We hire out industrial robots to factories and test laboratories, by the week or the year. Units travel by lorry, are set up by different crews and get knocked about. We want a floor-mounted six-axis robot arm, 800 a year.

1. It carries 60 kg at the tool flange and another 35 kg of equipment on the forearm, both together in any pose.
2. It reaches at least 1.8 m from its vertical axis to the wrist centre and works all round its base. The wrist tilts at least 100° each way.
3. With both loads, the three main axes reach 90°/s and the three wrist axes 200°/s. It returns to a point within ±0.3 mm.
4. It weighs no more than 750 kg.
5. It bolts to our floor plate, 1.0 m square: six M20 threads on a 790 mm circle at 19, 110, 155, 205, 250 and 341° from the rear, and 20 mm pins at 65 and 295°. The base and its plugs stay within the plate.
6. The tool face is ISO 9409-1-100-6-M8. Each arm comes with a holder in which test specimens can be potted, up to 40 mm in diameter and 50 mm deep.
7. Our cabinets hold the servo amplifiers and supply 400 V and 15 kW. They connect by one 24B power plug and one 12-pole M23 plug with 24 V and RS-422 position data.
8. It works two shifts indoors, in dust and occasional splashes.
9. No axis drops when power fails. If an axis overruns its limit at full speed, the arm returns to work after small parts are changed.
10. A site crew can change motors and cables and reset zero with hand tools, without parting a main joint.
11. Price class: middle. Downtime costs us more than a modest saving in purchase.

The designer's answer:

**1. Loads that size the joints**

The flange load is 590 N and the forearm load 345 N. I divide the reach into 350 mm from the vertical axis to the shoulder, an 850 mm link, and a forearm of 820 mm with a 145 mm elbow offset. That gives 350 + 850 + √(820² + 145²) = 2,033 mm, so at 1.8 m the elbow is still bent and the arm can be steered.

- Shoulder (A2): stretched level, the flange is 1.85 m out, so the payload alone asks 590 × 1.85 = 1,090 Nm. With the forearm load and the arm's own weight I estimate 3,250 Nm, to be confirmed by weighing the links.
- Elbow (A3): payload 590 × 1.00 = 590 Nm, equipment 345 × 0.235 = 81 Nm, and a wrist estimated at 53 kg, 520 × 0.833 = 433 Nm. Together 1,104 Nm; motors placed behind the elbow can balance the forearm's own weight.
- Wrist: with the hand bent square, 590 × 0.17 = 100 Nm on A4 or A5.

**2. Wrist motors behind the elbow**

Motors in the wrist would need no long drive shafts. But three of them weigh 23 kg and would add 23 × 9.81 × 0.833 = 188 Nm at an elbow with 66 Nm to spare. They would also take cables into the part that is hit most often. I put them behind the forearm, where they balance it. Three steel tubes, one inside another (50, 35 and 18 mm), carry the drives forward. The wrist has no wiring, so A4 and A6 can turn ±350° with nothing to wind up.

**3. A one-sided link, no counterbalance**

A forked link would support the forearm on both sides, but needs a second bearing and a wider casting. The forearm, wrist and loads weigh about 2,440 N and hang some 0.145 m from the middle of the shoulder reducer. That is 350 Nm at rest, and A1's peak torque adds at most 7,800 Nm, against a bearing rated for 11,000 Nm. One side is enough for normal work, and the hollow link takes the cables through both joint axes.

A spring counterbalance would relieve A2. The reducer, rated for 4,900 Nm, already holds the 3,250 Nm, so I leave out the spring and its stored energy.

**4. Drives**

| Axis | Motor and reduction | Rated torque | Full speed at motor |
|---|---|---|---|
| A1, A2 | 4 kW, cycloidal 192.75:1 | 22 × 192.75 × 0.85 = 3,600 Nm | 4,112 and 3,277 rpm |
| A3 | 4 kW, spur 4:1 and cycloidal 36.75:1 | 1,170 Nm, limited by reducer | 3,136 rpm |
| A4 | 1.2 kW, strain wave 100:1 | 270 Nm | 4,333 rpm |
| A5 | 1.2 kW, strain wave 100:1 | 250 Nm | 4,083 rpm |
| A6 | 1.2 kW, strain wave 80:1 | 150 Nm | 4,293 rpm |

All motors may run to 4,500 rpm. The elbow's cycloidal unit driven directly would give only 22 × 36.75 × 0.85 = 687 Nm, hence the spur stage.

Each motor has a brake that closes without current. A2 holds 44 × 192.75 = 8,480 Nm.

The fork turns in its own crossed-roller bearing, 120 × 170 × 20 mm. The payload, 0.506 m ahead, and the wrist's weight put about 475 Nm on it at rest. The A4 reducer only drives, through a flange with four dowels.

Mitre gears in the fork and hand, and two toothed belts in the fork's far cheek, take the A5 and A6 drives round the corners. Eccentric rollers tension these belts; the two rear belts are tensioned by motor slides with 3 mm of travel each way.

**5. More than a full turn, with a stop**

A fixed stop cannot allow 370°. A dog under the column therefore pushes a slider 65 mm either way along a 35 mm rod. In an overrun the slider folds an aluminium tube: an estimated 39 kN over 58 mm absorbs 2,260 J, against about 2,140 J in the arm and rotor. A motor still pushing at its peak would add 7,800 × 0.058 / 0.364 = 1,240 J, too much for the tube. The blow, 39 × 0.364 = 14.2 kNm, also exceeds the shoulder bearing's 11 kNm; the share that reaches bearing and column has to be worked out.

A2 and A3 meet polyurethane buffers 1° beyond their limits. A5 has two small rubber buffers.

**6. Structure and making at 800 a year**

- Base and column: sand-cast ductile iron, since they do not load the shoulder. Eight 10 mm ribs run from the base's cone to its foot ears.
- Link, forearm, motor plate and wrist castings: sand-cast A356, heat-treated to T6 by an outside firm, then milled. Cores give the hollow shapes without steel dies.
- Cable guard, connection box and flat covers: laser-cut sheet, rolled or folded where needed.
- Shafts, sleeves and hubs: turned steel, ground where seals or needles run. The drive tubes and the straight A5 cross shaft are cut from ground stock. The spur pair is hobbed and case-hardened.
- Bought: motors, reducers, bearings, mitre gears, belts, seals and connectors.

Hardened washers, 6 mm thick, spread the output screws' load over the link's aluminium.

**7. Cables**

Twelve motor and resolver cables leave the box at the rear of the base. They form a rolling loop behind the guard and rise through a slot open to the column's rim. Four end at the A1 and A2 motors; the other eight pass the shoulder and elbow on their axes. A board in the box converts the resolver signals to RS-422. The harness is one piece and is changed as a set.

**8. Assembly and service**

1. Fit the stop, cable entry and box to the base.
2. Fit both main reducers and motors to the column, lower it onto the base and screw it from below.
3. Hang the link on the A2 output.
4. Build the forearm with its tubes, belts and motors on the bench; join it to the link.
5. Build the wrist separately and slide it into the three splined sleeves.
6. Lay the harness, close the covers, fill the gear rooms with oil and set zero.

Motors come off from outside. The arm must be propped first, because the brake leaves with the motor. Different crews can't be left to improvise this, so before release the arm must get bolt-on locks for A2 and A3 that fit wherever it has stopped, load-tested at twice the 3,250 and 1,104 Nm that they hold at rest. Before a wrist motor comes off, the tool is removed and the hand propped. For A2 the gear oil is drained too. Each axis has a sprung gauge pin and a notch for zero.

**9. Check against the brief**

1. Loads: to be tested. With both loads' centres at their mounting faces I calculate A2 at 3,250 of 3,600 Nm and A3 at 1,104 of 1,170 Nm. The elbow's last 66 Nm let a full payload's centre lie only 66 / 590 = 0.11 m further out.
2. Movement: met; 2,033 mm, 370° and ±119°.
3. Speed: to be tested with both loads. The gearing allows at least 102°/s on the main axes and 245°/s on the wrist. But A2, lifting both loads at full stretch and full speed, needs 3,250 × 1.78 / 0.85 = 6.8 kW from a 4 kW motor, so it can do this only in short moves. Repeatability: to be tested.
4. Mass: met, 668 kg with the tool.
5. Floor plate: met; bolt and pin holes lie on 790 mm at the angles asked, and the base and plugs stay within 425 mm of the axis in both directions.
6. Tool face and holder: met; the face has six M8 on 100 mm and a 63 mm centring bore, and the cup is 44 mm wide and 70 − 12 = 58 mm deep above its screw's head.
7. Supply: plugs and voltage met. The motors' ratings add up to 15.6 kW, so your cabinet must be set to keep the power drawn at any moment within 15 kW. Whether it can do this is still to be confirmed, then tested on real cycles.
8. Dust and splashes: to be tested. The box has gaskets and a sealed cable entry, and the cable trough drains. Cable life is a weak spot: the base loop bends on an estimated 84 mm, just above the 82.5 mm its thickest cables need. A life test of this loop and the elbow's must set the change interval. For two shifts, the life of reducers, bearings and belts is still to be calculated.
9. Power failure: met; besides A2, the brakes hold 44 × 147 = 6,470 Nm on A3 against 1,104, and at least 8.5 × 80 = 680 Nm on the wrist axes against less than (590 + 520) × 0.17 = 189. Overrun: A1 needs a drop test, as its energy margin is about 6% with the motor off; first the cabinet must be shown to cut the power in time, and the shoulder bearing and column to withstand the blow. A2 and A3 are to be tested. **A5 misses the target**: its buffers suit teaching speed, not full speed. Before release they must give way to larger, replaceable ones, sized for the energy of hand, payload and the whole drive from rotor to reducer at 245°/s; these may take some of the 119 − 100 = 19° of spare tilt, and a crash test must show that the reducer survives the stop. A4 and A6 have no stops, and no cable in the wrist to tear.
10. Service: **missed for the A2 and A3 motors** until their locks are designed. How a lock can grip at any angle has to be worked out, for test loads of 2 × 3,250 = 6,500 and 2 × 1,104 = 2,208 Nm. The rest is to be tested by a site crew; the layout lets motors and harness come off with the main joints closed.
11. Price: not costed; that needs suppliers' prices for 800 a year.

Two casting risks remain. I estimate 245 MPa in the column if A1 and A2 peak together, to be confirmed by strain gauges. Common EN-GJS-400-15 yields at 250 MPa, so the column is cast in EN-GJS-600-3, which gives 370 / 245 = 1.5 against yield. That iron is less tough and harder to machine, and its fatigue life has to be worked out before release. The first motor plates are X-rayed for small voids in the rim.

The model still has the small A5 buffers and lacks the bolt-on locks for A2 and A3. Nor does it show lifting points or a support for lorry travel, which must be designed and tried.

design.py (build123d, millimetres) builds the pieces and their assembly, and ends with product, the parts list, where each made piece names the folder of its shop programs. Its other words: bodies: what moves as one, the first standing still; joins: how the copies of a body hold; joints: a tree, each at 0 in the pose drawn; stops: copies that meet at the end of a range; couples: gears, screws, belts and cables; followers: pushed along until they touch; order: each copy with the way it comes from, and how far; show: about six seconds of the product at work; stands: false if it is held, hung or bolted down; mounted: what a wall, door or bench holds; pushed: stays until it is moved on; yearly: how many are made in a year; spec: the ratings, loads, sizes and flows of such a product; drives: what moves each axis; tools: tool points with their payload; harnesses: wires and cables with their ends, holds and runs, cut to length; tolerances: datums, sizes and fits that matter, by piece. Part 1 of 5:

FILE: design.py
"""Six-axis industrial robot arm for 60 kg: base, rotating column, link arm, forearm and in-line wrist."""
import math
from collections import namedtuple
from functools import cache

from build123d import *

# ---- Axes. The arm reaches toward -y; A2, A3 and A5 lie along x.
A2_OUT, A2_HEIGHT = 350, 815
LINK_LENGTH = 850
ELBOW_OFFSET = 145  # the elbow axis lies below the forearm's axis
FOREARM_LENGTH = 820
FLANGE_REACH = 170
POSE = {"A1": -90, "A2": -93, "A3": 104, "A4": 0, "A5": 79, "A6": 0}
LIMITS = {"A1": (-185, 185), "A2": (-135, 35), "A3": (-120, 158), "A4": (-350, 350), "A5": (-119, 119), "A6": (-350, 350)}

# ---- Shop sizes
STOCK = 3  # on cast faces that are machined
DRAFT = math.tan(math.radians(1))
LEAD_IN = 0.8
PLAY, WIDE_PLAY = 0.05, 0.16  # of a pilot in its bore: ground or turned, and milled
TIGHT, SNUG = 0.02, 0.02  # interference of a pressed seat; play of a keyed hub or a bonded ring
COARSE = {3: 0.5, 4: 0.7, 5: 0.8, 6: 1, 8: 1.25, 10: 1.5, 12: 1.75, 16: 2}
CLEAR = {3: 3.4, 4: 4.5, 5: 5.5, 6: 6.6, 8: 9, 10: 11, 12: 13.5, 16: 17.5, 20: 22}
CAP_HEADS = {3: (5.5, 2.5), 4: (7, 3), 5: (8.5, 4), 6: (10, 5), 8: (13, 6), 10: (16, 8), 12: (18, 10), 16: (24, 14)}  # ISO 4762: head, key

# ---- Servo motors: the flange at z = 0, the shaft toward +z
Motor = namedtuple("Motor", "square flange body length pilot circle screw shaft stub key key_high")
MAIN_MOTOR = Motor(180, 16, 154, 196, 114.3, 200, 12, 35, 60, 10, 3)
WRIST_MOTOR = Motor(126, 12, 120, 160, 110, 145, 8, 24, 50, 8, 3)
SOCKET_GAP, SOCKET_RISE, SOCKET_LENGTH = 38, 17, 40  # the two angled M23 sockets

# ---- Reducers: the input face at z = 0, the output face at z = height
Reducer = namedtuple("Reducer", "body flange flange_from flange_to case_end height circle screw screws carrier output out_circle out_screw out_screws bore")
MAIN_GEAR = Reducer(284, 325, 30, 55, 112, 125, 304, 12, 16, 225, 245, 176, 16, 12, 58)
ELBOW_GEAR = Reducer(210, 250, 12, 27, 56, 66, 232, 12, 10, 166, 180, 140, 12, 10, 50)
A4_GEAR = Reducer(144, 170, 6, 20, 30, 53, 158, 6, 12, 120, 140, 122, 6, 16, 100)
A5_GEAR = Reducer(158, 196, 20, 42, 44, 53, 176, 8, 10, 140, 150, 128, 8, 16, 60)
A6_GEAR = Reducer(124, 150, 28, 40, 41, 44, 138, 6, 12, 94, 96, 78, 6, 12, 50)
ELBOW_PORT = 40  # through this bore in its output an anvil backs the A3 centre gear while the wheel goes on; an end cap then shuts it
MAIN_RATIO, ELBOW_RATIO, WRIST_RATIO, A6_RATIO = 192.75, 36.75, 100, 80
THICK_WASHERS, THICK_WASHER = {12: (13, 30), 16: (17, 40)}, 6  # DIN 7349: they spread the output screws' load over the link's aluminium

# ---- End stops of A2 and A3: a dog cast on the link carries two buffers; each lies on a tangent, spread degrees from the dog's middle, its foot so far back
Stop = namedtuple("Stop", "about middle r spread back level d length stud")
A2_STOP = Stop((0, 0), 90, 198, 17, 30, -163, 56, 60, 10)
A3_STOP = Stop((0, LINK_LENGTH), 284, 165, 24, 50, -120, 36, 50, 8)
STUD_LENGTH, BUFFER_PLATE = 14, 3
OVERRUN = 1  # a buffer is met that many degrees beyond the controller's limit

# ---- Base; its rear, with the connection box, looks toward +x
FOOT_R, FOOT_CIRCLE, FOOT_SEAT, FOOT_EAR = 392, 790, 40, 422
BOLT_ANGLES, PIN_ANGLES = (19, 110, 155, 205, 250, 341), (65, 295)
FOOT_RIB, FOOT_RIB_EDGE = 10, [(181, 55, 20), (335, 6, 40), (370, 6)]  # the ribs under the deck run down to the soles of the ears
DECK, GUARD_R, GUARD_TOP, GUARD_GAP, SHEET = 130, 350, 445, 34, 2
GUARD_SWEEP, GUARD_SCREW_INSET, GUARD_SCREW_LEVELS = 145.8, 3.5, (195, 415)  # two like halves, which meet on a post
WALL_IN, WALL_OUT = 321, 335
DECK_ANGLE = -74  # where the harness is clamped to the deck
BOX_HALF, BOX_LOW, BOX_HIGH, BOX_DEPTH = 137, 240, 395, 75
BOX_MID = (BOX_LOW + BOX_HIGH) / 2
LID_SCREWS = [(y, z) for y in (-54, 54) for z in (-63, 63)]
LID_MIDDLES = (-69, 69)
SPACERS = [(middle + y, BOX_MID + z) for middle in LID_MIDDLES for y, z in LID_SCREWS]
WINDOW = (-100, -28, BOX_MID - 52, BOX_MID + 52)  # cable way through wall and box, shut by a cable entry frame
ENTRY_Y, ENTRY_THICK, ENTRY_SCREWS = -64, 12, [(u, v) for u in (-28, 28) for v in (-65, 65)]
ENTRY_ROWS, CABLE_PITCH = {"feed": (-4, (11, 11, 10, 8, 8, 8)), "input": (16, (5.5,) * 6)}, 17.4  # where the motor and the resolver cables pass, and their grommets' bores
BOARD_SIZE, BOARD_Y, BOARD_RISE = (116, 108), 70, 16
BOARD_HOLES = [(u, v) for u in (-32, 53) for v in (-49, 49)]
BOARD_SOCKETS = [(9.2 - BOARD_SIZE[0] / 2, (2.5 - k) * CABLE_PITCH - 4.5) for k in range(6)]  # pin 1 of each Micro-Fit 2x4
CONNECTOR_X, CONNECTOR_SCREWS = 374, [(u, v) for u in (-16, 16) for v in (-65, 65)]  # size 24B bulkhead housing
STOP_ROD, STOP_ROD_D, STOP_ROD_LENGTH = (364, 423), 35, 406  # the trailing stop of A1
SLIDER_WIDTH, SLIDER_TRAVEL, NOSE_WIDTH, NOSE_GAP = 40, 65, 24, 5
CRUSH_D, CRUSH_WALL, CRUSH_LENGTH = 40, 2, 80
STOP_LUG, LUG_END = SLIDER_WIDTH / 2 + SLIDER_TRAVEL + CRUSH_LENGTH, 197
LUG_FRONT, LUG_HALF = STOP_ROD[0] + 27, 22
BOX_EARTH, BASE_BOND = (-64, BOX_LOW + 15), (-130, 215)
DRAIN_COCK = (0, FOOT_R - 0.5, 35)  # A1's oil runs off through a hose

# ---- Column
PLATE_R, PLATE_LOW, PLATE_TOP, PLATE_LIP = 395, 466, 480, 58
A1_SEAT, A1_MOTOR = 440, 505
A1_INPUT = A1_SEAT + MAIN_GEAR.flange_from
A1_OUTPUT = A1_INPUT - MAIN_GEAR.height
SHOULDER = (-A2_OUT, A2_HEIGHT)
DRUM_R, DRUM_WALL, DRUM_BACK, DRUM_WEB = 246, 12, -198, -46
DRUM_FACE, DRUM_SLANT = 92, (1, -0.11, 0.13)
RIB_ANGLES, RIDGE_ANGLES, RIDGE_R = (0, 45, 90, 135, 180, 225, 260, 295, 325), (123, 217), 24
TIE_RIB, COLLAR_END = (284, 1, 18), -112  # reach, depth below the rim and thickness of the last rib, which ties the A2 seat to the end of the support wall
A2_SEAT, A2_MOTOR = -112, 64
A2_INPUT = A2_SEAT + MAIN_GEAR.flange_from
A2_OUTPUT = A2_INPUT - MAIN_GEAR.height
A2_GAUGE_R, LUG_FACE, RIB_FACE = 212, -192, -189  # the gauge pin passes the faced lug at 4 and the raw buffer ribs at 7
COLLAR_TOP, FIN_TOP, COLLAR_RIB = 730, 855, (182, -12)
LOOP_R, SLOT_ANGLES = 274, (90, 107, 124)  # the harness slot
SLOT_SCREWS = [(x, y) for x in (-42, 42) for y in (352, 378)]
A1_GAUGE_R, A1_GAUGE_ANGLE, A1_GAUGE_SEAT = 356, 67, PLATE_TOP - 2
A1_DOG_R, A1_DOG_WIDTHS, A1_DOG_LOW = 364, (35, 26), GUARD_TOP + 3  # the stop dog, faced like the wall that it passes; its flanks lie flat on the slider in mid stroke
SKIRT_R, SKIRT_LOW = 344, GUARD_TOP + 7  # under the plate, it keeps fingers out of the guard
PILOT_DEPTH = 6
O_RING_CORD, O_RING_GROOVE, MOTOR_RING = 2.5, 2, 122  # squeezed by a fifth

# ---- Link arm: the origin on A2, z along the link
LINK_SIDE = [(0, 0, 138), (132, 35, 40), (68, 230, 100), (50, 470, 100), (216, 725, -100), (0, LINK_LENGTH, 135),
             (-216, 725, -100), (-50, 470, 100), (-68, 230, 100), (-132, 35, 40)]
LINK_WALL = 14
LINK_BOSSES = [(x, side * y, z) for x, y, z in ((-174, 105, 425), (-151, 98, 585)) for side in (-1, 1)]
HUB_FACE, HUB_BACK, DISC_BACK = A2_OUTPUT + PILOT_DEPTH, -392, -218
HEAD_FACE, HEAD_BACK = -140, -306
HUB_COVER, HEAD_COVER = (264, 246, 222), (214, 194, 176)  # cover, screw circle, opening
DOG_FACE = A3_STOP.level + A3_STOP.d / 2
LINK_BOND = (0, -48)

# ---- Forearm: the origin on A3, the wrist toward -y
A4_LINE = (0, ELBOW_OFFSET)
ARM_FRONT, ARM_REAR, ARM_WALL = -360, 278, 10
ARM_ROWS = [(-345, 103, 40, 250, 100), (-300, 100, 30, 253, 76), (-220, 98, 10, 262, 62), (-100, 98, -17, 283, 58), (20, 98, -41, 305, 58),
            (120, 97, -60, 323, 58), (190, 84, -72, 336, 54), (250, 70, -80, 346, 48)]  # y, half width, bottom, top, corner
CASE_HALF, CASE_REACH, CASE_FRONT = 74, 300, 220  # the belt case
A3_SEAT, A3_MOTOR = -107, 112
A3_INPUT = A3_SEAT + ELBOW_GEAR.flange_from
A3_OUTPUT = A3_INPUT - ELBOW_GEAR.height
SPUR_MODULE, PINION_TEETH, WHEEL_TEETH, SPUR_LEAN = 2, 21, 84, 11
SPUR_CENTRES = SPUR_MODULE * (PINION_TEETH + WHEEL_TEETH) / 2
SPUR_FROM, WHEEL_WIDTH, PINION_WIDTH, PINION_LENGTH, WHEEL_BORE = -92, 16, 26, 142, 35
PINION_END, SLEEVE_FROM, SLEEVE_LENGTH = 30, 22, 84
ARM_CAP_Y, ARM_CAP_BORE, ARM_CAP_FACE = -275, 80, 102
PAD_Y, PAD_TOP = -185, 303
A3_GAUGE_ANGLE, A3_GAUGE_SEAT, PINION_BOSS, FINGER_BACK = 314, DOG_FACE + 25, -42, -76
BELT_CENTRES, MOTOR_PLATE, TOWER = 167.5, 14, 73  # for a belt of 575 on two pulleys of 48 teeth
SLIDE_THICK, SLIDE_TRAVEL, SLIDE_SCREWS = 10, 3, [(u, v) for u in (-17, 17) for v in (-78, 78)]  # the A4 and A5 motors shift that far each way to tension their belts
BELT_WINDOWS, BELT_WINDOW_BORE = [(254, ELBOW_OFFSET + side * 120) for side in (1, -1)], 36  # to guide each belt on and gauge its tension
PLATE_SCREWS = [(x, ELBOW_OFFSET + z) for x in (-66, 66) for z in (-245, -84, 84, 245)] + [(0, ELBOW_OFFSET + z) for z in (-292, 292)]
TUBE_BEARING_Y, INNER_BEARING_Y = 212, 257  # the front faces of the bearings of the A4 and the A5 tube
RETAINER_D, RETAINER_CIRCLE, RETAINER_BORE, RETAINER_THICK = 113, 100, 72, 3
A4_BELT_Y, A5_BELT_Y = 263, 285  # the A5 motor stands that much further back, so that each belt runs wholly on its motor's shaft

# ---- Wrist: the origin at the wrist centre, y toward the elbow
NECK_R, RING_FRONT, NECK_FRONT, NECK_REAR = 106, 320, 356, FOREARM_LENGTH + ARM_FRONT
NECK_CIRCLE, NECK_POCKET, NECK_PILOT, NECK_FOOT, NECK_FOOT_CIRCLE = 190, 172, 120, 15, 144
NECK_ANGLES = (-62, -32, -16, 0, 30, 60, 120, 142, 218, 240, 262, 280)  # none behind the belt case
# The fork runs in a crossed-roller bearing in the wrist ring. A hub clamps its inner ring and the reducer's carrier its outer one.
# The reducer only drives
FORK_BEARING, A4_BEARING_Y, A4_SHOULDERS, NIP = (120, 170, 20), 326, (134, 157), 0.04  # both seats are that much shorter than the rings are wide
CARRIER_FRONT, CARRIER_D = A4_BEARING_Y + FORK_BEARING[2], 206
HUB_NOSE, HUB_THICK, HUB_CIRCLE, HUB_GAP, DRIVE_THICK, DRIVE_PIN = 3, 13, 100, 1, 12, (10, 24)
FORK_REAR, BRIDGE = CARRIER_FRONT - HUB_NOSE, 146
FORK_FLARE, FORK_COLLAR, FORK_COLLAR_R = 293, 305, 77
A4_OUTPUT = CARRIER_FRONT + HUB_THICK + HUB_GAP + DRIVE_THICK
A4_INPUT = A4_OUTPUT + A4_GEAR.height
A4_GAUGE_Y, A4_GAUGE_SEAT, A4_LUG_FRONT = 318, 102, 309
CHEEK_R, CHEEK_IN, CHEEK_OUT, CHEEK_SEAT, CHEEK_BORE = 86, 85, 138, 126, 100
FAR_IN, FAR_OUT, COVER_OUT = -84, -122, -140
A5_APEX, A6_APEX = 260, 180  # where the mitre gears turn the drives into the far cheek
BELT_CASE, BELT_ROOM = [(0, 0, 76), (A5_APEX - 7, 0, 51)], [(0, 0, 63), (A5_APEX, 0, 38)]  # the case passes the lug of the A4 gauge at 5
COVER_SCREWS = [(-69, 0), (0, 69.5), (0, -69.5), (115, 58.5), (115, -58.5), (225, 48), (225, -48)]
FORK_CAP_BORE, FORK_CAP_FACE = 60, 74
HAND_R, HAND_END, HAND_DRUM_R, HAND_NOSE, HAND_BAND = 82, -168, 98, -77, 14
HAND_FLANKS = {-1: HAND_R, 1: 78}  # its round back meets the lower buffer, the flat on its front the upper one
A5_STOP_R, WRIST_BUFFER_D, WRIST_BUFFER_HIGH = 120, 24, 9  # each stands on a slanted pad, square to the hand's solid wall
TRUNNION_SPACER, TRUNNION_COLLAR = 3, 86  # the far bearing of A5: its inner ring is clamped between spacer and collar
A5_INPUT = CHEEK_IN - A5_GEAR.height
A5_SEAT = A5_INPUT + A5_GEAR.flange_from
A6_INPUT = -104
A6_SEAT, A6_OUTPUT = A6_INPUT - A6_GEAR.flange_from, A6_INPUT - A6_GEAR.height
A5_GAUGE, A6_GAUGE_Z, A6_GAUGE_SEAT = (25, -104), -158, 88
TOOL_D, TOOL_CIRCLE, TOOL_PILOT, TOOL_PIN = 125, 100, 63, 8  # ISO 9409-1-100-6-M8
TOOL_THICK = FLANGE_REACH + A6_OUTPUT
ADAPTER_D, ADAPTER_THICK, HOLDER_D, HOLDER_LENGTH, HOLDER_AT = 176, 42, 60, 92, (-10, -12)

# ---- Bearing cartridges of the wrist, measured from the apex of their mitre gear
MITRE_TEETH, MITRE_FRONT, MITRE_BACK, MITRE_HUB, SET_SCREW_AT = 25, 20, 40, 20, 34
CARTRIDGE_D, CARTRIDGE_FROM, CARTRIDGE_SEAT, CARTRIDGE_TO, CARTRIDGE_FLANGE, CARTRIDGE_CIRCLE = 55, 42, 80, 86, 77, 67
CARTRIDGE_RING, RING_GROOVE_WIDTH, SEAL_WIDTH = 64, 3.15, 7
SEALS = {"Small": (17, 37, SEAL_WIDTH), "Large": (28, 47, SEAL_WIDTH), "Needle": (12, 16, 3), "Pinion": (32, 62, SEAL_WIDTH)}  # DIN 3760: shaft, bore, width
NEEDLE_WIDTH, NEEDLE_SUNK = 10, 4  # the outer needle bush of a hollow shaft lies behind a seal
INNER_BELT, OUTER_BELT, PULLEY_WIDTH = 94, 114, 18
SHAFT_D, HOLLOW_D, HOLLOW_BORE = 12, 25, 16
KEY_DEPTH, KEY_HIGH, SET_SCREW_LENGTH = 2.5, 4, 6
KEY_PLAY = 0.04
MOTOR_KEY, MOTOR_KEYWAY, KEY_FLANK = WRIST_MOTOR.key - 0.02, WRIST_MOTOR.key + 0.07, 0.03  # DIN 6885 on the wrist motors: key h9 and keyway D10, both at mid-tolerance; how far a flank may lie off
Key = namedtuple("Key", "length high depth")
KEYS = {4: Key(16, KEY_HIGH, KEY_DEPTH), 6: Key(14, KEY_HIGH, KEY_DEPTH), 10: Key(22, 8, 5)}  # DIN 6885, by width
# HTD 5M: pitch, the cord's height over the tips, and the groove's radius, depth and tip radius
BELT_PITCH, CORD_RISE, GROOVE_R, GROOVE_DEPTH, GROOVE_TIP = 5, 0.57, 1.6, 2.2, 0.5
SMALL_TEETH, LARGE_TEETH = 40, 48
SMALL_R, LARGE_R = (round(BELT_PITCH * teeth / math.tau - CORD_RISE, 2) for teeth in (SMALL_TEETH, LARGE_TEETH))
SMALL_FLANGE, LARGE_FLANGE = (56, 71), (64, 83)
BELT_BACK, ROLLER_D, ROLLER_BORE, ROLLER_THROW = 1.8, 32, 26, 4
# Each wrist belt is longer than its straight path and is folded in by its roller, so that half a turn of the eccentric takes up 4.5 (A5) or 3.8 (A6).
Belt = namedtuple("Belt", "centres level roller")
A5_BELT, A6_BELT = Belt(A5_APEX, OUTER_BELT, (105, 14)), Belt(A6_APEX, INNER_BELT, (80, -28.5))
BACKLASH = 0.12
# Each drive tube ends in a splined sleeve. The wrist's shafts enter them one after the other, each led in by its nose.
Tube = namedtuple("Tube", "d bore front rear")
A4_TUBE, A5_TUBE, A6_TUBE = Tube(50, 40, -319, 253), Tube(35, 25, -346, 294), Tube(18, 11, -321, 300)
Toothing = namedtuple("Toothing", "module teeth mouth engaged nose")
A4_SPLINE, A5_SPLINE, A6_SPLINE = Toothing(1, 38, 429, 22, 2.5), Toothing(1, 23, 454, 18, 2.5), Toothing(0.6, 17, 483, 14, 1.5)
SEAL_RAMP = (10.6, 2)  # the A6 spline passes under the lip of its seal, which a ramp from this diameter and of this length lifts onto the track
SPLINE_PLAY, TUBE_GUIDE = 0.04, 60  # until the wrist is on, the forearm's front wall carries the A4 sleeve, and each sleeve lies in the next
SLIP = 24  # how far a tube goes into its sleeve or over its coupling
BEARINGS = {"6001": (12, 28, 8), "6301": (12, 37, 12), "6005": (25, 47, 12), "6007": (35, 62, 14), "6010": (50, 80, 16), "61907": (35, 55, 10), "61816": (80, 100, 10),
            "12020": FORK_BEARING}
Circlip = namedtuple("Circlip", "name groove slot thick width")
SMALL_CLIP, LARGE_CLIP, BORE_CLIP = Circlip("DIN 471 35x1.5", 33, 1.6, 1.5, 3.9), Circlip("DIN 471 50x2", 47, 2.15, 2, 5.1), Circlip("DIN 472 55x2", 58, 2.15, 2, -4.5)

# ---- Fittings
NOTCH_D, NOTCH_LENGTH = 8, 10  # the notches line up at A2 -90, A3 60, A5 90 and the others at 0
USUAL_GAUGE, LONG_GAUGE = 22, 30  # at rest each pin stands 3 or more off its notch; the probe pushes it in
Clamp = namedtuple("Clamp", "bore rise span")
LARGE_CLAMP, SMALL_CLAMP = Clamp(48, 28, 66), Clamp(37.5, 22, 55)
CLIP_BORE, CLIP_WALL, CLIP_REACH, CLIP_SPACER = 30, 2.5, 24, 80  # the cushioned clips of the A2 motor's conduit
CLIP_FACE, CLIP_PADS, CLIP_POST = -98, [(-180, 610), (-55, 801), (65, 801)], (103 - A2_OUT, A2_HEIGHT - 42)
GLAND_HIGH, TRUMPET_R, TRUMPET_ANGLE = 22, 115, 30  # the trumpet keeps the hose's centre line on a radius of 134 at least


# ---------------------------------------------------------------- places and sketches

def spot(axis, level, u=0, v=0):
    """The point at that level along an axis; u and v are the other two coordinates in the order x, y, z."""
    return {"X": Vector(level, u, v), "Y": Vector(u, level, v), "Z": Vector(u, v, level)}[axis[-1]]


def way(name):
    return spot(name, -1 if name[0] == "-" else 1) if isinstance(name, str) else Vector(name).normalized()


def polar(r, angle, about=(0, 0)):
    return about[0] + r * math.cos(math.radians(angle)), about[1] + r * math.sin(math.radians(angle))


def circle_of(d, count, start=0, about=(0, 0)):
    return [polar(d / 2, start + 360 * k / count, about) for k in range(count)]


def facing(out, at=(0, 0, 0), x=None):
    """The place whose z looks along out."""
    return Plane(at, z_dir=way(out), x_dir=way(x) if x else None).location


def taut(axis, level, circles, grow=0):
    """The face inside a band drawn anticlockwise round circles (u, v, r); a negative r is a hollow curve."""
    circles = [(u, v, r + grow) for u, v, r in circles]
    normals = [math.degrees(math.atan2(b[1] - a[1], b[0] - a[0]) - math.acos((a[2] - b[2]) / math.dist(a[:2], b[:2])))
               for a, b in zip(circles, circles[1:] + circles[:1])]
    on = lambda c, angle: spot(axis, level, *polar(c[2], angle, c))
    edges = []
    for k, c in enumerate(circles):
        come, go = normals[k - 1], normals[k]
        sweep = (go - come) % 360 if c[2] > 0 else -((come - go) % 360)
        edges.append(Edge.make_three_point_arc(on(c, come), on(c, come + sweep / 2), on(c, go)))
        edges.append(Edge.make_line(on(c, go), on(circles[(k + 1) % len(circles)], go)))
    return Face(Wire(edges))


def oblong(u0, u1, v0, v1, r):
    return [(u0 + r, v0 + r, r), (u1 - r, v0 + r, r), (u1 - r, v1 - r, r), (u0 + r, v1 - r, r)]


def swung(circles, angle, about=(0, 0)):
    """Points or circles turned by an angle and moved to about."""
    return [(*polar(c[1], angle + 90, polar(c[0], angle, about)), *c[2:]) for c in circles]


def cornered(points, place):
    """The face inside corners (a, b) or (a, b, radius); place turns a and b into a point."""
    corners, stretches = [place(*p[:2]) for p in points], []
    for k, p in enumerate(points):
        here = corners[k]
        if len(p) == 2:
            stretches.append([here])
            continue
        back, on = (corners[k - 1] - here).normalized(), (corners[(k + 1) % len(points)] - here).normalized()
        half = math.radians(back.get_angle(on)) / 2
        run = p[2] / math.tan(half)
        stretches.append([here + back * run, here + (back + on).normalized() * (p[2] / math.sin(half) - p[2]), here + on * run])
    edges = []
    for this, following in zip(stretches, stretches[1:] + stretches[:1]):
        edges += [Edge.make_three_point_arc(*this)] if len(this) == 3 else []
        edges.append(Edge.make_line(this[-1], following[0]))
    return Face(Wire(edges))


def gear_face(module, teeth, level, thinned=BACKLASH, longer=0):
    """An involute wheel of 20 degrees with a tooth on +x."""
    pitch, pressure = module * teeth / 2, math.radians(20)
    base, root, tip = pitch * math.cos(pressure), pitch - 1.25 * module, pitch + module + longer
    involute = lambda a: math.tan(a) - a
    thick = module * math.pi / 2 - thinned
    half = lambda r: math.degrees(thick / (2 * pitch) + involute(pressure) - involute(math.acos(min(base / r, 1))))
    radii = [root + (tip - root) * f for f in (0, 0.14, 0.4, 0.7, 1)]
    flank = [(r, half(r) + (math.degrees(0.16 * module / r) if r == root else 0)) for r in radii]
    edges = []
    for k in range(teeth):
        up, down = ([spot("Z", level, *polar(r, 360 * k / teeth + side * a)) for r, a in flank] for side in (-1, 1))
        after = spot("Z", level, *polar(root, 360 * (k + 1) / teeth - flank[0][1]))
        edges += [Edge.make_spline(up), Edge.make_line(up[-1], down[-1]), Edge.make_spline(down[::-1]), Edge.make_line(down[0], after)]
    return Face(Wire(edges))


def pulley_pitch(tip, teeth, offset=0):
    """One pitch of a 5M pulley as four arcs (start, end, centre): tip radius, groove, tip radius and land. The groove lies on +x."""
    deep, high = tip - GROOVE_DEPTH + GROOVE_R, tip - GROOVE_TIP
    angle = math.degrees(math.acos((deep ** 2 + high ** 2 - (GROOVE_R + GROOVE_TIP) ** 2) / (2 * deep * high)))
    groove, corners = Vector(deep, 0), [Vector(polar(high, side * angle)) for side in (-1, 1)]
    flanks = [groove + (corner - groove).normalized() * (GROOVE_R - offset) for corner in corners]
    first, second, third = (Vector(polar(tip + offset, a)) for a in (-angle, angle, 360 / teeth - angle))
    return [(first, flanks[0], corners[0]), (*flanks, groove), (flanks[1], second, corners[1]), (second, third, Vector())]


def pulley_face(tip, teeth, level):
    arcs = pulley_pitch(tip, teeth)
    middles = [centre + (start + end - centre * 2).normalized() * (start - centre).length for start, end, centre in arcs]
    middles[1] = Vector(tip - GROOVE_DEPTH, 0)
    pitch = [Edge.make_three_point_arc(start, middle, end) for (start, end, _), middle in zip(arcs, middles)]
    return Face(Wire([Pos(0, 0, level) * Rot(0, 0, 360 * k / teeth) * edge for k in range(teeth) for edge in pitch]))


# ---------------------------------------------------------------- features, for use inside BuildPart

CUT, KEEP = Mode.SUBTRACT, Mode.INTERSECT


def spun(axis, profile, about=(0, 0), mode=Mode.ADD):
    """Revolves a half section of (radius, level) corners."""
    section = cornered(profile, lambda r, level: spot(axis, level, *polar(r, 7, about)))
    revolve(section, Axis(spot(axis, 0, *about), spot(axis, 1)), mode=mode)


def rod(axis, d, start, end, about=(0, 0), bore=0, mode=Mode.ADD):
    spun(axis, [(bore / 2, start), (d / 2, start), (d / 2, end), (bore / 2, end)], about, mode)


def slab(axis, circles, start, end, grow=0, mode=Mode.ADD):
    extrude(taut(axis, start, circles, grow), abs(end - start), dir=spot(axis, end - start).normalized(), mode=mode)


def prism(axis, points, start, end, mode=Mode.ADD):
    extrude(cornered(points, lambda u, v: spot(axis, start, u, v)), abs(end - start), dir=spot(axis, end - start).normalized(), mode=mode)


def drafted(axis, circles, levels, mode=Mode.ADD):
    """A straight loft of one outline through (level, growth) steps."""
    loft([taut(axis, level, circles, grow) for level, grow in levels], ruled=True, mode=mode)


def block(x0, x1, y0, y1, z0, z1, mode=Mode.ADD):
    prism("Z", [(x0, y0), (x1, y0), (x1, y1), (x0, y1)], z0, z1, mode)


# A round face, recess or bore, cut from the side "out" between two levels. cored: the hole that is there already; island: a spigot left standing.
Seat = namedtuple("Seat", "name out spots d top floor cored fit island", defaults=(0, False, 0))
# Holes of one size whose mouths look along "out". kind: drill, tap or ream. spare: pitches that are drilled below a blind thread.
Holes = namedtuple("Holes", "name out at d depth kind through pitch spare")
# A face that the flank of an end mill cuts on a straight path.
Flank = namedtuple("Flank", "name out path top floor d")


def holes(name, out, level, spots, d, depth, kind="drill", through=False, pitch=None, spare=3):
    """spots are (u, v) at that level, or whole points if the level is None."""
    at = [Vector(s) if level is None else spot(out, level, *s) for s in spots]
    return Holes(name, out, at, d, depth, kind, through, pitch or (COARSE[d] if kind == "tap" else 0), spare)


def tapped(name, out, level, spots, d, depth, **more):
    return holes(name, out, level, spots, d, depth, "tap", **more)


def passing(name, out, level, spots, screw, depth):
    return holes(name, out, level, spots, CLEAR[screw], depth, through=True)


def oil_port(out, at, skin, seat, depth):
    """M10x1 with a spot face for the plug's seal."""
    return [Seat("oil plug seat", out, [at], 18, skin, seat), tapped("oil plug", out, seat, [at], 10, depth, through=True, pitch=1)]


def set_screw_hole(hub, bore, z):
    """M6 through a plain hub, square to its key."""
    return [tapped("set screw", "+Y", hub / 2, [(0, z)], 6, (hub - bore) / 2, through=True)]


def key_screw_hole(tip, bore, z):
    """M4 onto a pulley's key, sunk below the teeth."""
    mouth = bore / 2 + 8
    return [holes("way to the set screw", "+X", tip, [(0, z)], CLEAR[4], tip - mouth), tapped("set screw", "+X", mouth, [(0, z)], 4, mouth - bore / 2, through=True)]


def pilot_hole(h):
    """Diameter and full depth of the drilled hole."""
    if h.kind == "tap":
        return round(h.d - h.pitch, 2), h.depth + (0 if h.through else h.spare * h.pitch)
    if h.kind == "ream":
        return round(h.d - 0.15, 2) if h.d < 13 else round(h.d) - 0.25, h.depth + (0 if h.through else 1.5)
    return h.d, h.depth


def machine(features):
    """Cuts seats, flanks and holes into the part that is being built."""
    cutters = []
    for f in features:
        if isinstance(f, Flank):
            slab(f.out, [(*at, f.d / 2) for at in f.path], f.floor, f.top, mode=CUT)
            continue
        if isinstance(f, Seat):
            r, deep, lead = f.d / 2, abs(f.top - f.floor), LEAD_IN
            wall = [(r, -lead), (r + lead + 0.1, 0.1)] if f.fit and not f.island else [(r, 0.1)]
            profile, mouths = [(f.island / 2, -deep), (r, -deep), *wall, (f.island / 2, 0.1)], [spot(f.out, f.top, *s) for s in f.spots]
        else:
            d, deep = pilot_hole(f)
            step = [(d / 2, -deep), (d / 2, -f.depth), (f.d / 2, -f.depth)] if f.kind == "tap" else [(f.d / 2, -deep)]
            floor = [(0, -deep - 1), (f.d / 2, -deep - 1)] if f.through else [(0, -deep - 0.3 * d), *step]
            profile, mouths = [*floor, (f.d / 2, 1), (0, 1)], f.at
        cutter = Solid.revolve(cornered(profile, lambda r, z: Vector(r, 0, z)), 360, Axis.Z)
        cutters += [cutter.moved(facing(f.out, at)) for at in mouths]
    if cutters:
        add(cutters, mode=CUT)


ON_AXIS = [(0, 0)]
PINION_AT = polar(SPUR_CENTRES, 90 - SPUR_LEAN)
ELBOW_START = 90 - SPUR_LEAN + 180 / ELBOW_GEAR.screws  # the pinion lies between two screws
A1_GAUGE = polar(A1_GAUGE_R, A1_GAUGE_ANGLE)
A3_GAUGE = polar(A3_STOP.r, A3_GAUGE_ANGLE)
WRIST_MOTORS = [(0, ELBOW_OFFSET + BELT_CENTRES), (0, ELBOW_OFFSET - BELT_CENTRES)]

# Hose clamps: the way out of the face, the foot's middle, the way of the hose
DECK_CLAMP = facing("+Z", (*polar(285, DECK_ANGLE), DECK + 4), (*polar(1, DECK_ANGLE - 90), 0))
UNDER_CLAMP = facing("-Z", (*polar(LOOP_R, 55), PLATE_LOW - 8), (*polar(1, 145), 0))
PLATE_CLAMP = facing("+Z", (*polar(296, 158), PLATE_TOP + 2), (*polar(1, 235), 0))
FAR_CLAMP = facing("-X", (-ARM_CAP_FACE, ARM_CAP_Y, ELBOW_OFFSET), (0, *polar(1, 22)))
MID_CLAMP = facing("-X", (-100, -60, 229), (0, *polar(1, 10)))
SIDE_CLAMP = facing("-X", (-100, 122, 252), (0, *polar(1, 42)))
TOP_CLAMP = facing("+Z", (-5, 177, 342), (*polar(1, 8), 0))
NEAR_CLAMP = facing("+X", (100, 172, 150), "-Z")


DATA_NETS = ("+24V", "GND", "TX_P", "TX_N", "RX_P", "RX_N")


def resolver_nets(axis):
    return f"{axis}_EXC_P", f"{axis}_EXC_N", f"{axis}_SIN_P", f"{axis}_SIN_N", f"{axis}_COS_P", f"{axis}_COS_N", f"{axis}_TEMP", "GND"


def along_buffer(stop, side, *points):
    """Points (outward, ahead) from the middle of a buffer's foot."""
    return swung([(stop.r + u, side * (v - stop.back), *more) for u, v, *more in points], stop.middle + side * stop.spread, stop.about)


def dog_side(stop):
    reach = stop.d / 2 - 4
    return [c for side in (-1, 1) for c in along_buffer(stop, side, (side * reach, -2, 4), (-side * reach, -2, 4))]


def dog_cuts(name, stop):
    reach = stop.d / 2 + 1
    return [cut for side in (-1, 1) for cut in (
        Flank("buffer seat", "+X", along_buffer(stop, side, (reach + 10, 10), (-reach, 10)), stop.level + reach, stop.level - reach, 20),
        tapped(name, (0, *polar(1, stop.middle + side * (stop.spread + 90))), None, [(stop.level, *at) for at in along_buffer(stop, side, (0, 0))], stop.stud, STUD_LENGTH + 2.5))]


def strike_angles(stop, turns):
    """Where the two buffers' tangent points lie when the dog has turned to its two limits and on by the overrun."""
    return [stop.middle + turn + side * (stop.spread + OVERRUN) for side, turn in zip((-1, 1), sorted(turns))]


def clamp_screws(place, clamp, level=0):
    return [place * Pos(0, side * clamp.span / 2, level) for side in (-1, 1)]


def clamp_holes(out, place, clamp, through=False):
    return tapped("hose clamp", out, None, [p.position for p in clamp_screws(place, clamp)], 6, 13, through=through)


def case_spots(gear, start=0):
    return circle_of(gear.circle, gear.screws, start)


def output_spots(gear, about=(0, 0)):
    return circle_of(gear.out_circle, gear.out_screws, 0, about)


def motor_spots(motor, about=(0, 0), turn=0):
    return circle_of(motor.circle, 4, 45 + turn, about)


def cartridge_spots(about=(0, 0)):
    return circle_of(CARTRIDGE_CIRCLE, 4, 45, about)


# ---------------------------------------------------------------- castings
# Each has its outer body and its cored room, both with the stock for machining, and a list of what is machined.

DRAINS = circle_of(630, 8)
GUARD_HALVES = [Rot(0, 0, turn) for turn in (0, 360 - 2 * GUARD_GAP - GUARD_SWEEP)]
GUARD_ANGLES = (GUARD_GAP + GUARD_SCREW_INSET, GUARD_GAP + GUARD_SWEEP - GUARD_SCREW_INSET)
GUARD_HOLES = [facing((*polar(1, angle), 0), (*polar(GUARD_R, angle), z)) for angle in GUARD_ANGLES for z in GUARD_SCREW_LEVELS]
GUARD_SCREWS = [half * hole for half in GUARD_HALVES for hole in GUARD_HOLES]
A1_NOTCH = polar(A1_GAUGE_R, A1_GAUGE_ANGLE + POSE["A1"])


@cache
def base_body():
    top = A1_OUTPUT + PILOT_DEPTH + STOCK
    with BuildPart() as wall:
        post = [(WALL_OUT, 176, 6), (298, 196, 2), polar(GUARD_R - 0.7, 33.3), polar(GUARD_R - 0.1, 36), polar(GUARD_R - 0.1, 39), (*polar(GUARD_R - 0.7, 41), 2), (248, 216, 4), (282, 180, 20), (WALL_IN, 162, 12)]
        prism("Z", [(x, -y, *r) for x, y, *r in post[::-1]] + post, DECK - 6, GUARD_TOP + STOCK)
        slab("X", oblong(*WINDOW, 15), WALL_IN - 5, WALL_OUT + 5, grow=3, mode=CUT)
        for side in (-1, 1):  # lugs for the trailing stop
            slab("Y", oblong(WALL_IN - 26, LUG_FRONT, STOP_ROD[1] - LUG_HALF - 4, GUARD_TOP + STOCK - 0.5, 8), side * STOP_LUG, side * LUG_END)
        rod("Z", 16, GUARD_TOP - 8, GUARD_TOP + STOCK, A1_NOTCH)
        front = [(*polar(GUARD_R - 0.5, 174.5), 2), polar(GUARD_R - 0.1, 175.3), polar(GUARD_R - 0.1, 177.3)]  # the post on which the guard's halves meet
        prism("Z", [(20 - GUARD_R, 33, 5), *front, *((x, -y, *r) for x, y, *r in front[::-1]), (20 - GUARD_R, -33, 5)], DECK - 6, GUARD_TOP + STOCK)
    with BuildPart() as body:
        spun("Z", [(0, -STOCK), (FOOT_R, -STOCK), (FOOT_R - 2, 92, 12), (360, DECK, 8), (198, DECK, 50), (142, top), (0, top)])
        for angle in BOLT_ANGLES + PIN_ANGLES:
            drafted("Z", swung([(365, 0, 50), (FOOT_EAR - 30, 0, 30)], angle), [(-STOCK, 0), (FOOT_SEAT + 2, -1.2)])
            drafted("Z", swung(oblong(371, 450, -42, 42, 16), angle), [(FOOT_SEAT + 2, 0), (DECK + 5, 2.5)], CUT)
        add(wall.part)
        drafted("Z", swung([(252, 0, 18), (318, 0, 18)], DECK_ANGLE), [(DECK - 2, 1), (DECK + 4, 0)])  # pad for the hose clamp
    return body.part


@cache
def base_room():
    with BuildPart() as room:
        spun("Z", [(0, -30), (FOOT_R - 12, -30), (FOOT_R - 13, 88, 8), (354, DECK - 11, 6), (189, DECK - 11, 61), (139, A1_OUTPUT - 24, 10), (60, A1_OUTPUT - 24, 6), (60, A1_OUTPUT + 40), (0, A1_OUTPUT + 40)])
        for angle in BOLT_ANGLES + PIN_ANGLES:
            slab("Z", swung(oblong(357, 450, -55, 55, 24), angle), -STOCK - 1, DECK, mode=CUT)
            flank = cornered([*FOOT_RIB_EDGE, (FOOT_RIB_EDGE[-1][0], DECK + 80), (160, DECK + 80)], lambda r, z: spot("Z", z, *swung([(r, -FOOT_RIB / 2)], angle)[0]))
            extrude(flank, FOOT_RIB, dir=(*polar(1, angle + 90), 0), mode=CUT)
        slab("Z", swung([(252, 0, 14), (318, 0, 14)], DECK_ANGLE), DECK - 18, DECK, mode=CUT)
    return room.part


BASE_CUTS = [
    Seat("foot", "-Z", ON_AXIS, 2 * FOOT_EAR + 10, -STOCK, 0, 660),
    Seat("screw seats", "-Z", output_spots(MAIN_GEAR), 28, A1_OUTPUT - 24, A1_OUTPUT - 22),
    Seat("pedestal", "+Z", ON_AXIS, 296, A1_OUTPUT + PILOT_DEPTH + STOCK, A1_OUTPUT + PILOT_DEPTH, 116),
    Seat("A1 pilot", "+Z", ON_AXIS, MAIN_GEAR.output, A1_OUTPUT + PILOT_DEPTH, A1_OUTPUT, 116, True),
    passing("A1 output screws", "+Z", A1_OUTPUT, output_spots(MAIN_GEAR), 16, 24),
    Seat("bolt seats", "+Z", [polar(FOOT_CIRCLE / 2, a) for a in BOLT_ANGLES], 40, FOOT_SEAT + 2, FOOT_SEAT),
    passing("floor bolts M20", "-Z", 0, [polar(FOOT_CIRCLE / 2, a) for a in BOLT_ANGLES], 20, FOOT_SEAT + 2),
    holes("locating holes", "-Z", 0, [polar(FOOT_CIRCLE / 2, a) for a in PIN_ANGLES], 20, FOOT_SEAT + 2, "ream", True),
    holes("A1 notch", "+Z", GUARD_TOP, [A1_NOTCH], NOTCH_D, NOTCH_LENGTH, "ream"),
    clamp_holes("+Z", DECK_CLAMP, LARGE_CLAMP),
    holes("drains of the cable trough", "+Z", DECK, DRAINS, 7, 11, through=True),
    tapped("box spacers", "+X", WALL_OUT, SPACERS, 5, WALL_OUT - WALL_IN, through=True),
    *[holes("stop rod", out, side * LUG_END, [STOP_ROD], STOP_ROD_D, LUG_END - STOP_LUG, through=True) for out, side in (("-Y", -1), ("+Y", 1))],
    tapped("box earth", "+X", WALL_OUT, [BOX_EARTH], 6, WALL_OUT - WALL_IN, through=True),
    tapped("earth screw", "+X", WALL_OUT, [(-60, 200)], 8, WALL_OUT - WALL_IN, through=True),
    tapped("bonding screw", "-X", WALL_IN, [BASE_BOND], 6, WALL_OUT - WALL_IN, through=True),
    tapped("cable entry", "-X", WALL_IN, swung(ENTRY_SCREWS, 0, (ENTRY_Y, BOX_MID)), 5, WALL_OUT - WALL_IN, through=True),
    tapped("drain cock", "+Y", None, [DRAIN_COCK], 16, 13, through=True, pitch=1.5),
    *[tapped("guard screws", tuple(Plane(p).z_dir), None, [p.position], 6, 12) for p in GUARD_SCREWS],
]


def make_base():
    with BuildPart() as base:
        add(base_body())
        add(base_room(), mode=CUT)
        split(bisect_by=Plane.XY.offset(GUARD_TOP), keep=Keep.BOTTOM)
        machine(BASE_CUTS)
    return base.part


DRUM_SIDE = [(*SHOULDER, DRUM_R), (-312, 490, 20), (-122, 490, 20)]
DRUM_PAD = 72  # degrees from the rear
DRUM_PAD_R, DRUM_PAD_END = DRUM_R + 6, 60
PAD_SCREW_X, PAD_SCREW_SEAT, PAD_SCREW_SUNK = 45, 15, 1.5  # the milled seat under its head


@cache
def drum_body():
    """The shoulder drum: a shell with a slanted rim, a conical web, ribs and the two seats."""
    rim = Plane(spot("X", DRUM_FACE, *SHOULDER), z_dir=DRUM_SLANT)
    with BuildPart() as inside:
        spun("X", [(0, A2_MOTOR + STOCK), (120, A2_MOTOR + STOCK), (123, 46, 10), (228, -40, 20), (440, -40), (440, -52), (224, -52, 20), (158, 2, 4),
                   (158, -66, 8), (170, -78, 6), (170, A2_SEAT - STOCK), (0, A2_SEAT - STOCK)], SHOULDER)
        spun("X", [(0, 25), (10, 25), (9, A2_MOTOR - 4, 3), (0, A2_MOTOR - 4)], polar(126, 201, SHOULDER))
        for angle in RIB_ANGLES:
            reach, sunk, thick = TIE_RIB if angle == RIB_ANGLES[-1] else (DRUM_R if angle < 250 else 330, 14, 10)
            crest = DRUM_FACE - sunk - Vector(0, *polar(reach, angle)).dot(Vector(DRUM_SLANT))
            outline = [(110, 30), (110, A2_MOTOR - 8), (reach, crest), (400, crest), (400, -45), (225, -45)]
            loft([cornered(outline, lambda r, x: spot("X", x, *swung([(r, side * (thick / 2 + DRAFT * (A2_MOTOR - x)))], angle, SHOULDER)[0])) for side in (-1, 1)], ruled=True)
        slab("X", swung(oblong(186, 260, -14, 14, 6), 0, SHOULDER), LUG_FACE - 2, -150)  # lug for the notch
        for side, angle in zip((-1, 1), strike_angles(A2_STOP, [90 + end for end in LIMITS["A2"]])):  # the ribs that the A2 buffers strike
            face = cornered([(177, RIB_FACE, 4), (260, RIB_FACE), (260, DRUM_WEB - 2), (222, DRUM_WEB - 2), (146, 14), (146, -106), (177, -106, 6)],
                            lambda r, x: spot("X", x, *swung([(r, side * (A2_STOP.length - A2_STOP.back))], angle, SHOULDER)[0]))
            extrude(face, 22, dir=(0, *polar(1, angle + side * 90)))
        slab("X", DRUM_SIDE, -200, 200, -DRUM_WALL / 2, KEEP)
    with BuildPart() as drum:
        slab("X", DRUM_SIDE, DRUM_BACK, 200)
        drafted("X", DRUM_SIDE, [(x, DRAFT * abs(x - DRUM_WEB) - DRUM_WALL - 1) for x in (-250, DRUM_WEB, 250)], CUT)
        split(bisect_by=rim, keep=Keep.BOTTOM)
        fillet(drum.faces().sort_by(Axis(rim.origin, rim.z_dir))[-1].edges(), 4)
        with BuildPart(mode=Mode.PRIVATE) as ridges:
            for angle in RIDGE_ANGLES:
                spun("X", [(0, DRUM_BACK + 2), (RIDGE_R, DRUM_BACK + 2, 12), (RIDGE_R, -50, 120), (9, 5, 6), (0, 5)], polar(DRUM_R - 2, angle, SHOULDER))
            slab("X", swung(oblong(DRUM_R - 16, DRUM_PAD_R, -27, 27, 5), DRUM_PAD, SHOULDER), -150, DRUM_PAD_END)
            slab("X", DRUM_SIDE, -250, 250, -DRUM_WALL / 2, CUT)
        add(ridges.part)
        add(inside.part)
    return drum.part

@cache
def column_body():
    with BuildPart() as collar:  # the support wall round the A1 motor, open toward the link arm
        spun("Z", [(160, 475), (236, 475), (236, 481), (190, 522, 30), (186, COLLAR_TOP - 45, 20), (194, COLLAR_TOP - 20, 6), (194, COLLAR_TOP, 5), (158, COLLAR_TOP, 5),
                   (158, COLLAR_TOP - 16, 4), (175, COLLAR_TOP - 34, 10), (178, 495, 14)])
        spun("Z", [(0, 490), (24, 490), (21, COLLAR_TOP - 1, 5), (0, COLLAR_TOP - 1)], COLLAR_RIB)
        prism("X", [(168, 715), (182, 715), (182, FIN_TOP - 26, 8), (196, FIN_TOP - 16, 3), (196, FIN_TOP, 3), (150, FIN_TOP, 3), (150, FIN_TOP - 16, 3), (168, FIN_TOP - 26, 8)], -72, 72)
        prism("Z", [(-72, 0), (-72, COLLAR_END), (260, COLLAR_END), (260, 260), (-180, 260), (-72, 100)], 470, FIN_TOP + 5, KEEP)
    with BuildPart() as body:
        spun("Z", [(0, A1_SEAT - STOCK), (168, A1_SEAT - STOCK), (172, PLATE_LOW + 3, 10), (SKIRT_R - 9, PLATE_LOW + 3, 3), (SKIRT_R - 7, SKIRT_LOW, 2), (SKIRT_R, SKIRT_LOW, 2), (SKIRT_R + 1, PLATE_LOW, 2),
                   (PLATE_R, PLATE_LOW), (PLATE_R - 0.5, PLATE_TOP, 3), (338, PLATE_TOP), (332, PLATE_TOP + 2),
                   (165, PLATE_TOP + 2, 20), (128, A1_MOTOR - 4, 6), (124, A1_MOTOR + STOCK), (0, A1_MOTOR + STOCK)])
        lip = cornered([(PLATE_R - 8, PLATE_LOW), (PLATE_R + 5, PLATE_LOW), (PLATE_R + 4.5, PLATE_TOP - 1, 3), (PLATE_R - 8, PLATE_TOP - 1)], lambda r, z: spot("Z", z, *polar(r, -90 - PLATE_LIP / 2)))
        revolve(lip, Axis.Z, PLATE_LIP)  # the rim is wider under the drum
        add(collar.part)
        add(drum_body())
        for at in CLIP_PADS:
            spun("Y", [(0, CLIP_FACE - 10), (15, CLIP_FACE - 10), (10, CLIP_FACE, 2), (0, CLIP_FACE)], at)
        first, middle, last = (polar(LOOP_R, a) for a in SLOT_ANGLES)
        for a, b in ((first, middle), (middle, last), (first, polar(PLATE_R + 30, SLOT_ANGLES[0]))):
            drafted("Z", [(*a, 26 + (a == middle) + (b == middle) / 2), (*b, 27.5)], [(SKIRT_LOW - 1, 0.6), (PLATE_LOW + 3, 0), (PLATE_TOP + 8, 0.6)], CUT)
        inner, outer = (width / 2 - 3 for width in A1_DOG_WIDTHS)
        drafted("Z", [(-outer, 5 - PLATE_R, 3), (outer, 5 - PLATE_R, 3), (inner, -A1_DOG_R - 3, 3), (-inner, -A1_DOG_R - 3, 3)], [(A1_DOG_LOW - STOCK, 0), (PLATE_LOW + 1, 0.4)])
        drafted("Z", [(p.position.X, p.position.Y, 16) for p in clamp_screws(UNDER_CLAMP, LARGE_CLAMP)], [(PLATE_LOW + 6, 1), (UNDER_CLAMP.position.Z, 0)])
    return body.part


@cache
def column_room():  # the two oil rooms between motor and reducer
    with BuildPart() as room:
        spun("X", [(0, A2_SEAT - 10), (138, A2_SEAT - 10), (138, -76), (146, -66, 6), (146, 4, 12), (100, A2_MOTOR - 30, 10), (53, A2_MOTOR - 30), (53, A2_MOTOR + 10), (0, A2_MOTOR + 10)], SHOULDER)
        spun("Z", [(0, A1_SEAT - 10), (138, A1_SEAT - 10), (138, A1_INPUT + 5, 4), (53, A1_INPUT + 5), (53, A1_MOTOR + 10), (0, A1_MOTOR + 10)])
    return room.part


RIM_HOLES = [polar(378, a) for a in (-4, 14, 166, 184)]
A1_PLUGS, A2_PLUGS = [polar(112, a) for a in (90, 0)], [polar(107, a, SHOULDER) for a in (90, 270)]  # one to fill, one to vent or drain; A1 drains through its output
COLUMN_CUTS = [
    Seat("A1 case face", "-Z", ON_AXIS, 346, A1_SEAT - STOCK, A1_SEAT, 272),
    Seat("A1 case bore", "-Z", ON_AXIS, MAIN_GEAR.body, A1_SEAT, A1_INPUT + 1, 272, True),
    tapped("A1 case screws", "-Z", A1_SEAT, case_spots(MAIN_GEAR), 12, 24),
    clamp_holes("-Z", UNDER_CLAMP, LARGE_CLAMP),
    Seat("A1 motor bore", "-Z", ON_AXIS, MAIN_MOTOR.pilot, A1_INPUT + 5, A1_MOTOR + 4, 104, True),
    tapped("A1 motor screws", "+Z", A1_MOTOR, motor_spots(MAIN_MOTOR), 12, 18),
    tapped("A1 oil plugs", "+Z", A1_MOTOR, A1_PLUGS, 10, 30, through=True, pitch=1),
    Seat("A1 O-ring groove", "+Z", ON_AXIS, MOTOR_RING + 6, A1_MOTOR, A1_MOTOR - O_RING_GROOVE, island=MOTOR_RING - 1),
    Seat("stop dog", "-Z", [(0, -(A1_DOG_R + PLATE_R) / 2)], 50, A1_DOG_LOW - STOCK, A1_DOG_LOW),
    Seat("A1 gauge seat", "+Z", [A1_GAUGE], 24, PLATE_TOP, A1_GAUGE_SEAT),
    tapped("A1 gauge", "+Z", A1_GAUGE_SEAT, [A1_GAUGE], 10, A1_GAUGE_SEAT - PLATE_LOW, through=True, pitch=1),
    tapped("slot cover", "+Z", PLATE_TOP, SLOT_SCREWS, 6, PLATE_TOP - PLATE_LOW, through=True),
    tapped("spare holes in the rim", "+Z", PLATE_TOP, RIM_HOLES, 6, PLATE_TOP - PLATE_LOW, through=True),
    tapped("equipment holes", "+Z", FIN_TOP, [(-48, 174), (48, 174)], 10, 14),
    clamp_holes("+Z", PLATE_CLAMP, LARGE_CLAMP, True),
    Seat("A2 case face", "-X", [SHOULDER], 344, A2_SEAT - STOCK, A2_SEAT, 272),
    Seat("A2 case bore", "-X", [SHOULDER], MAIN_GEAR.body, A2_SEAT, A2_INPUT + 1, 272, True),
    tapped("A2 case screws", "-X", A2_SEAT, swung(case_spots(MAIN_GEAR), 0, SHOULDER), 12, 24),
    Seat("notch lug", "-X", [polar(A2_GAUGE_R, 0, SHOULDER)], 36, LUG_FACE - 2, LUG_FACE),
    holes("A2 notch", "-X", LUG_FACE, [polar(A2_GAUGE_R, 0, SHOULDER)], NOTCH_D, NOTCH_LENGTH, "ream"),
    Seat("A2 motor face", "+X", [SHOULDER], 246, A2_MOTOR + STOCK, A2_MOTOR, 104),
    Seat("A2 motor bore", "+X", [SHOULDER], MAIN_MOTOR.pilot, A2_MOTOR, A2_MOTOR - 31, 104, True),
    Seat("A2 O-ring groove", "+X", [SHOULDER], MOTOR_RING + 6, A2_MOTOR, A2_MOTOR - O_RING_GROOVE, island=MOTOR_RING - 1),
    tapped("A2 motor screws", "+X", A2_MOTOR, motor_spots(MAIN_MOTOR, SHOULDER), 12, 18),
    tapped("clip spacer", "+X", A2_MOTOR, [CLIP_POST], 6, 12),
    tapped("cable clips", "+Y", CLIP_FACE, CLIP_PADS, 6, 20, through=True),
    tapped("A2 oil plugs", "+X", A2_MOTOR, A2_PLUGS, 10, 42, through=True, pitch=1),
    tapped("holes in the drum's pad", (0, *polar(1, DRUM_PAD)), None, [(x, *polar(DRUM_PAD_R, DRUM_PAD, SHOULDER)) for x in (-115, -13)], 16, DRUM_WALL + 6, through=True),
    Flank("pad screw seat", "+X", swung([(DRUM_PAD_R - PAD_SCREW_SUNK + 10, side * PAD_SCREW_SEAT / 2) for side in (-1, 1)], DRUM_PAD, SHOULDER), DRUM_PAD_END + 2, PAD_SCREW_X - PAD_SCREW_SEAT / 2, 20),
    tapped("pad screw", (0, *polar(1, DRUM_PAD)), None, [(PAD_SCREW_X, *polar(DRUM_PAD_R - PAD_SCREW_SUNK, DRUM_PAD, SHOULDER))], 8, DRUM_WALL + 6 - PAD_SCREW_SUNK, through=True),
]


def make_column():
    with BuildPart() as column:
        add(column_body())
        add(column_room(), mode=CUT)
        slab("Z", A1_MOTOR_FACE, A1_MOTOR, A1_MOTOR + STOCK + 1, mode=CUT)
        machine(COLUMN_CUTS)
    return column.part


A1_MOTOR_FACE = oblong(-128, 128, -94, 128, 40)


def link_shape(wall, hub, head, back):
    """The link's trunk, less a wall all round; hub and head are the levels of its near face, back what is left under the covers."""
    with BuildPart() as trunk:
        drafted("X", LINK_SIDE, [(-400, -wall - 4), (DISC_BACK + 8, -wall), (-130, -wall - 1.7)])
        side = [(hub, -200), (hub, 130, 60), (HUB_FACE - wall, 190), (HUB_FACE - wall, 255, 300), (HEAD_FACE - wall, 690, 100), (head, 735), (head, 1100)] if wall else [(hub, -200), (hub, 255, 300), (head, 690, 300), (head, 1100)]
        prism("Y", side + [(HEAD_BACK + back, 1100), (HEAD_BACK + back, 720, 300), (HUB_BACK + back, 150, 200), (HUB_BACK + back, -200)], -250, 250, KEEP)
        if not wall:
            far = [f for f in trunk.faces() if f.normal_at().X < -0.9]
            fillet([e for f in far for e in f.edges() if sum(e in g.edges() for g in far) == 1], 22)
            near = [f for f in trunk.faces() if f.normal_at().X > 0.9]
            fillet([e for f in near for e in f.edges() if sum(e in g.edges() for g in near) == 1], 6)
    return trunk.part


HEAD, HEAD_FLOOR = (0, LINK_LENGTH), A3_OUTPUT + PILOT_DEPTH + STOCK


@cache
def link_body():
    with BuildPart() as body:
        add(link_shape(0, HUB_FACE - 1, HEAD_FACE, 4))
        spun("X", [(0, HUB_FACE - 0.5), (DRUM_R + 40, HUB_FACE - 0.5, 2), (DRUM_R + 44, HUB_FACE + 15), (0, HUB_FACE + 15)], mode=CUT)  # the crescent that clears the drum
        spun("X", [(0, DISC_BACK), (DRUM_R - 3, DISC_BACK, 4), (DRUM_R - 2, DISC_BACK + 8), (DRUM_R - 3, HUB_FACE, 2), (0, HUB_FACE)])
        for about, (cover, _, _), back in (((0, 0), HUB_COVER, HUB_BACK), (HEAD, HEAD_COVER, HEAD_BACK)):
            spun("X", [(0, back - STOCK), (cover / 2, back - STOCK), (cover / 2 + 1, back + 28), (0, back + 28)], about)
        spun("X", [(0, DISC_BACK - 2), (11, DISC_BACK - 2), (12.5, DISC_BACK + 1), (0, DISC_BACK + 1)], (A2_GAUGE_R, 0))  # pad for the gauge
        for x, y, z in LINK_BOSSES:
            spun("X", [(0, x - 12), (24, x - 12), (15, x, 2), (0, x)], (y, z))
        drafted("X", dog_side(A2_STOP), [(HUB_FACE - 2, 1.2), (A2_STOP.level + A2_STOP.d / 2, 0)])
        drafted("X", dog_side(A3_STOP), [(HEAD_FACE - 10, 1), (DOG_FACE, 0)])
        rod("X", ELBOW_GEAR.body, HEAD_FLOOR, DOG_FACE + 1, HEAD, mode=CUT)
    return body.part


@cache
def link_room():
    with BuildPart() as room:
        add(link_shape(LINK_WALL, A2_OUTPUT - 24, A3_OUTPUT - 20, LINK_WALL + 6))
        rod("X", HUB_COVER[2], HUB_BACK - 40, HUB_BACK + 40)
        rod("X", HEAD_COVER[2], HEAD_BACK - 40, HEAD_BACK + 40, HEAD)
        rod("X", 120, A2_OUTPUT - 40, HUB_FACE + 40)
        rod("X", 90, A3_OUTPUT - 40, HEAD_FACE + 40, HEAD)
        for face, z, deep in ((HUB_FACE, A2_STOP.r, 50), (HEAD_FACE, LINK_LENGTH - A3_STOP.r, 32)):  # a rib behind each stop dog
            slab("Y", oblong(face - deep, face + 10, z - 12, z + 12, 10), -200, 200, mode=CUT)
        slab("X", [(*LINK_BOND, 10), (0, -66, 14)], A2_OUTPUT - 24, A2_OUTPUT - 4, mode=CUT)
    return room.part
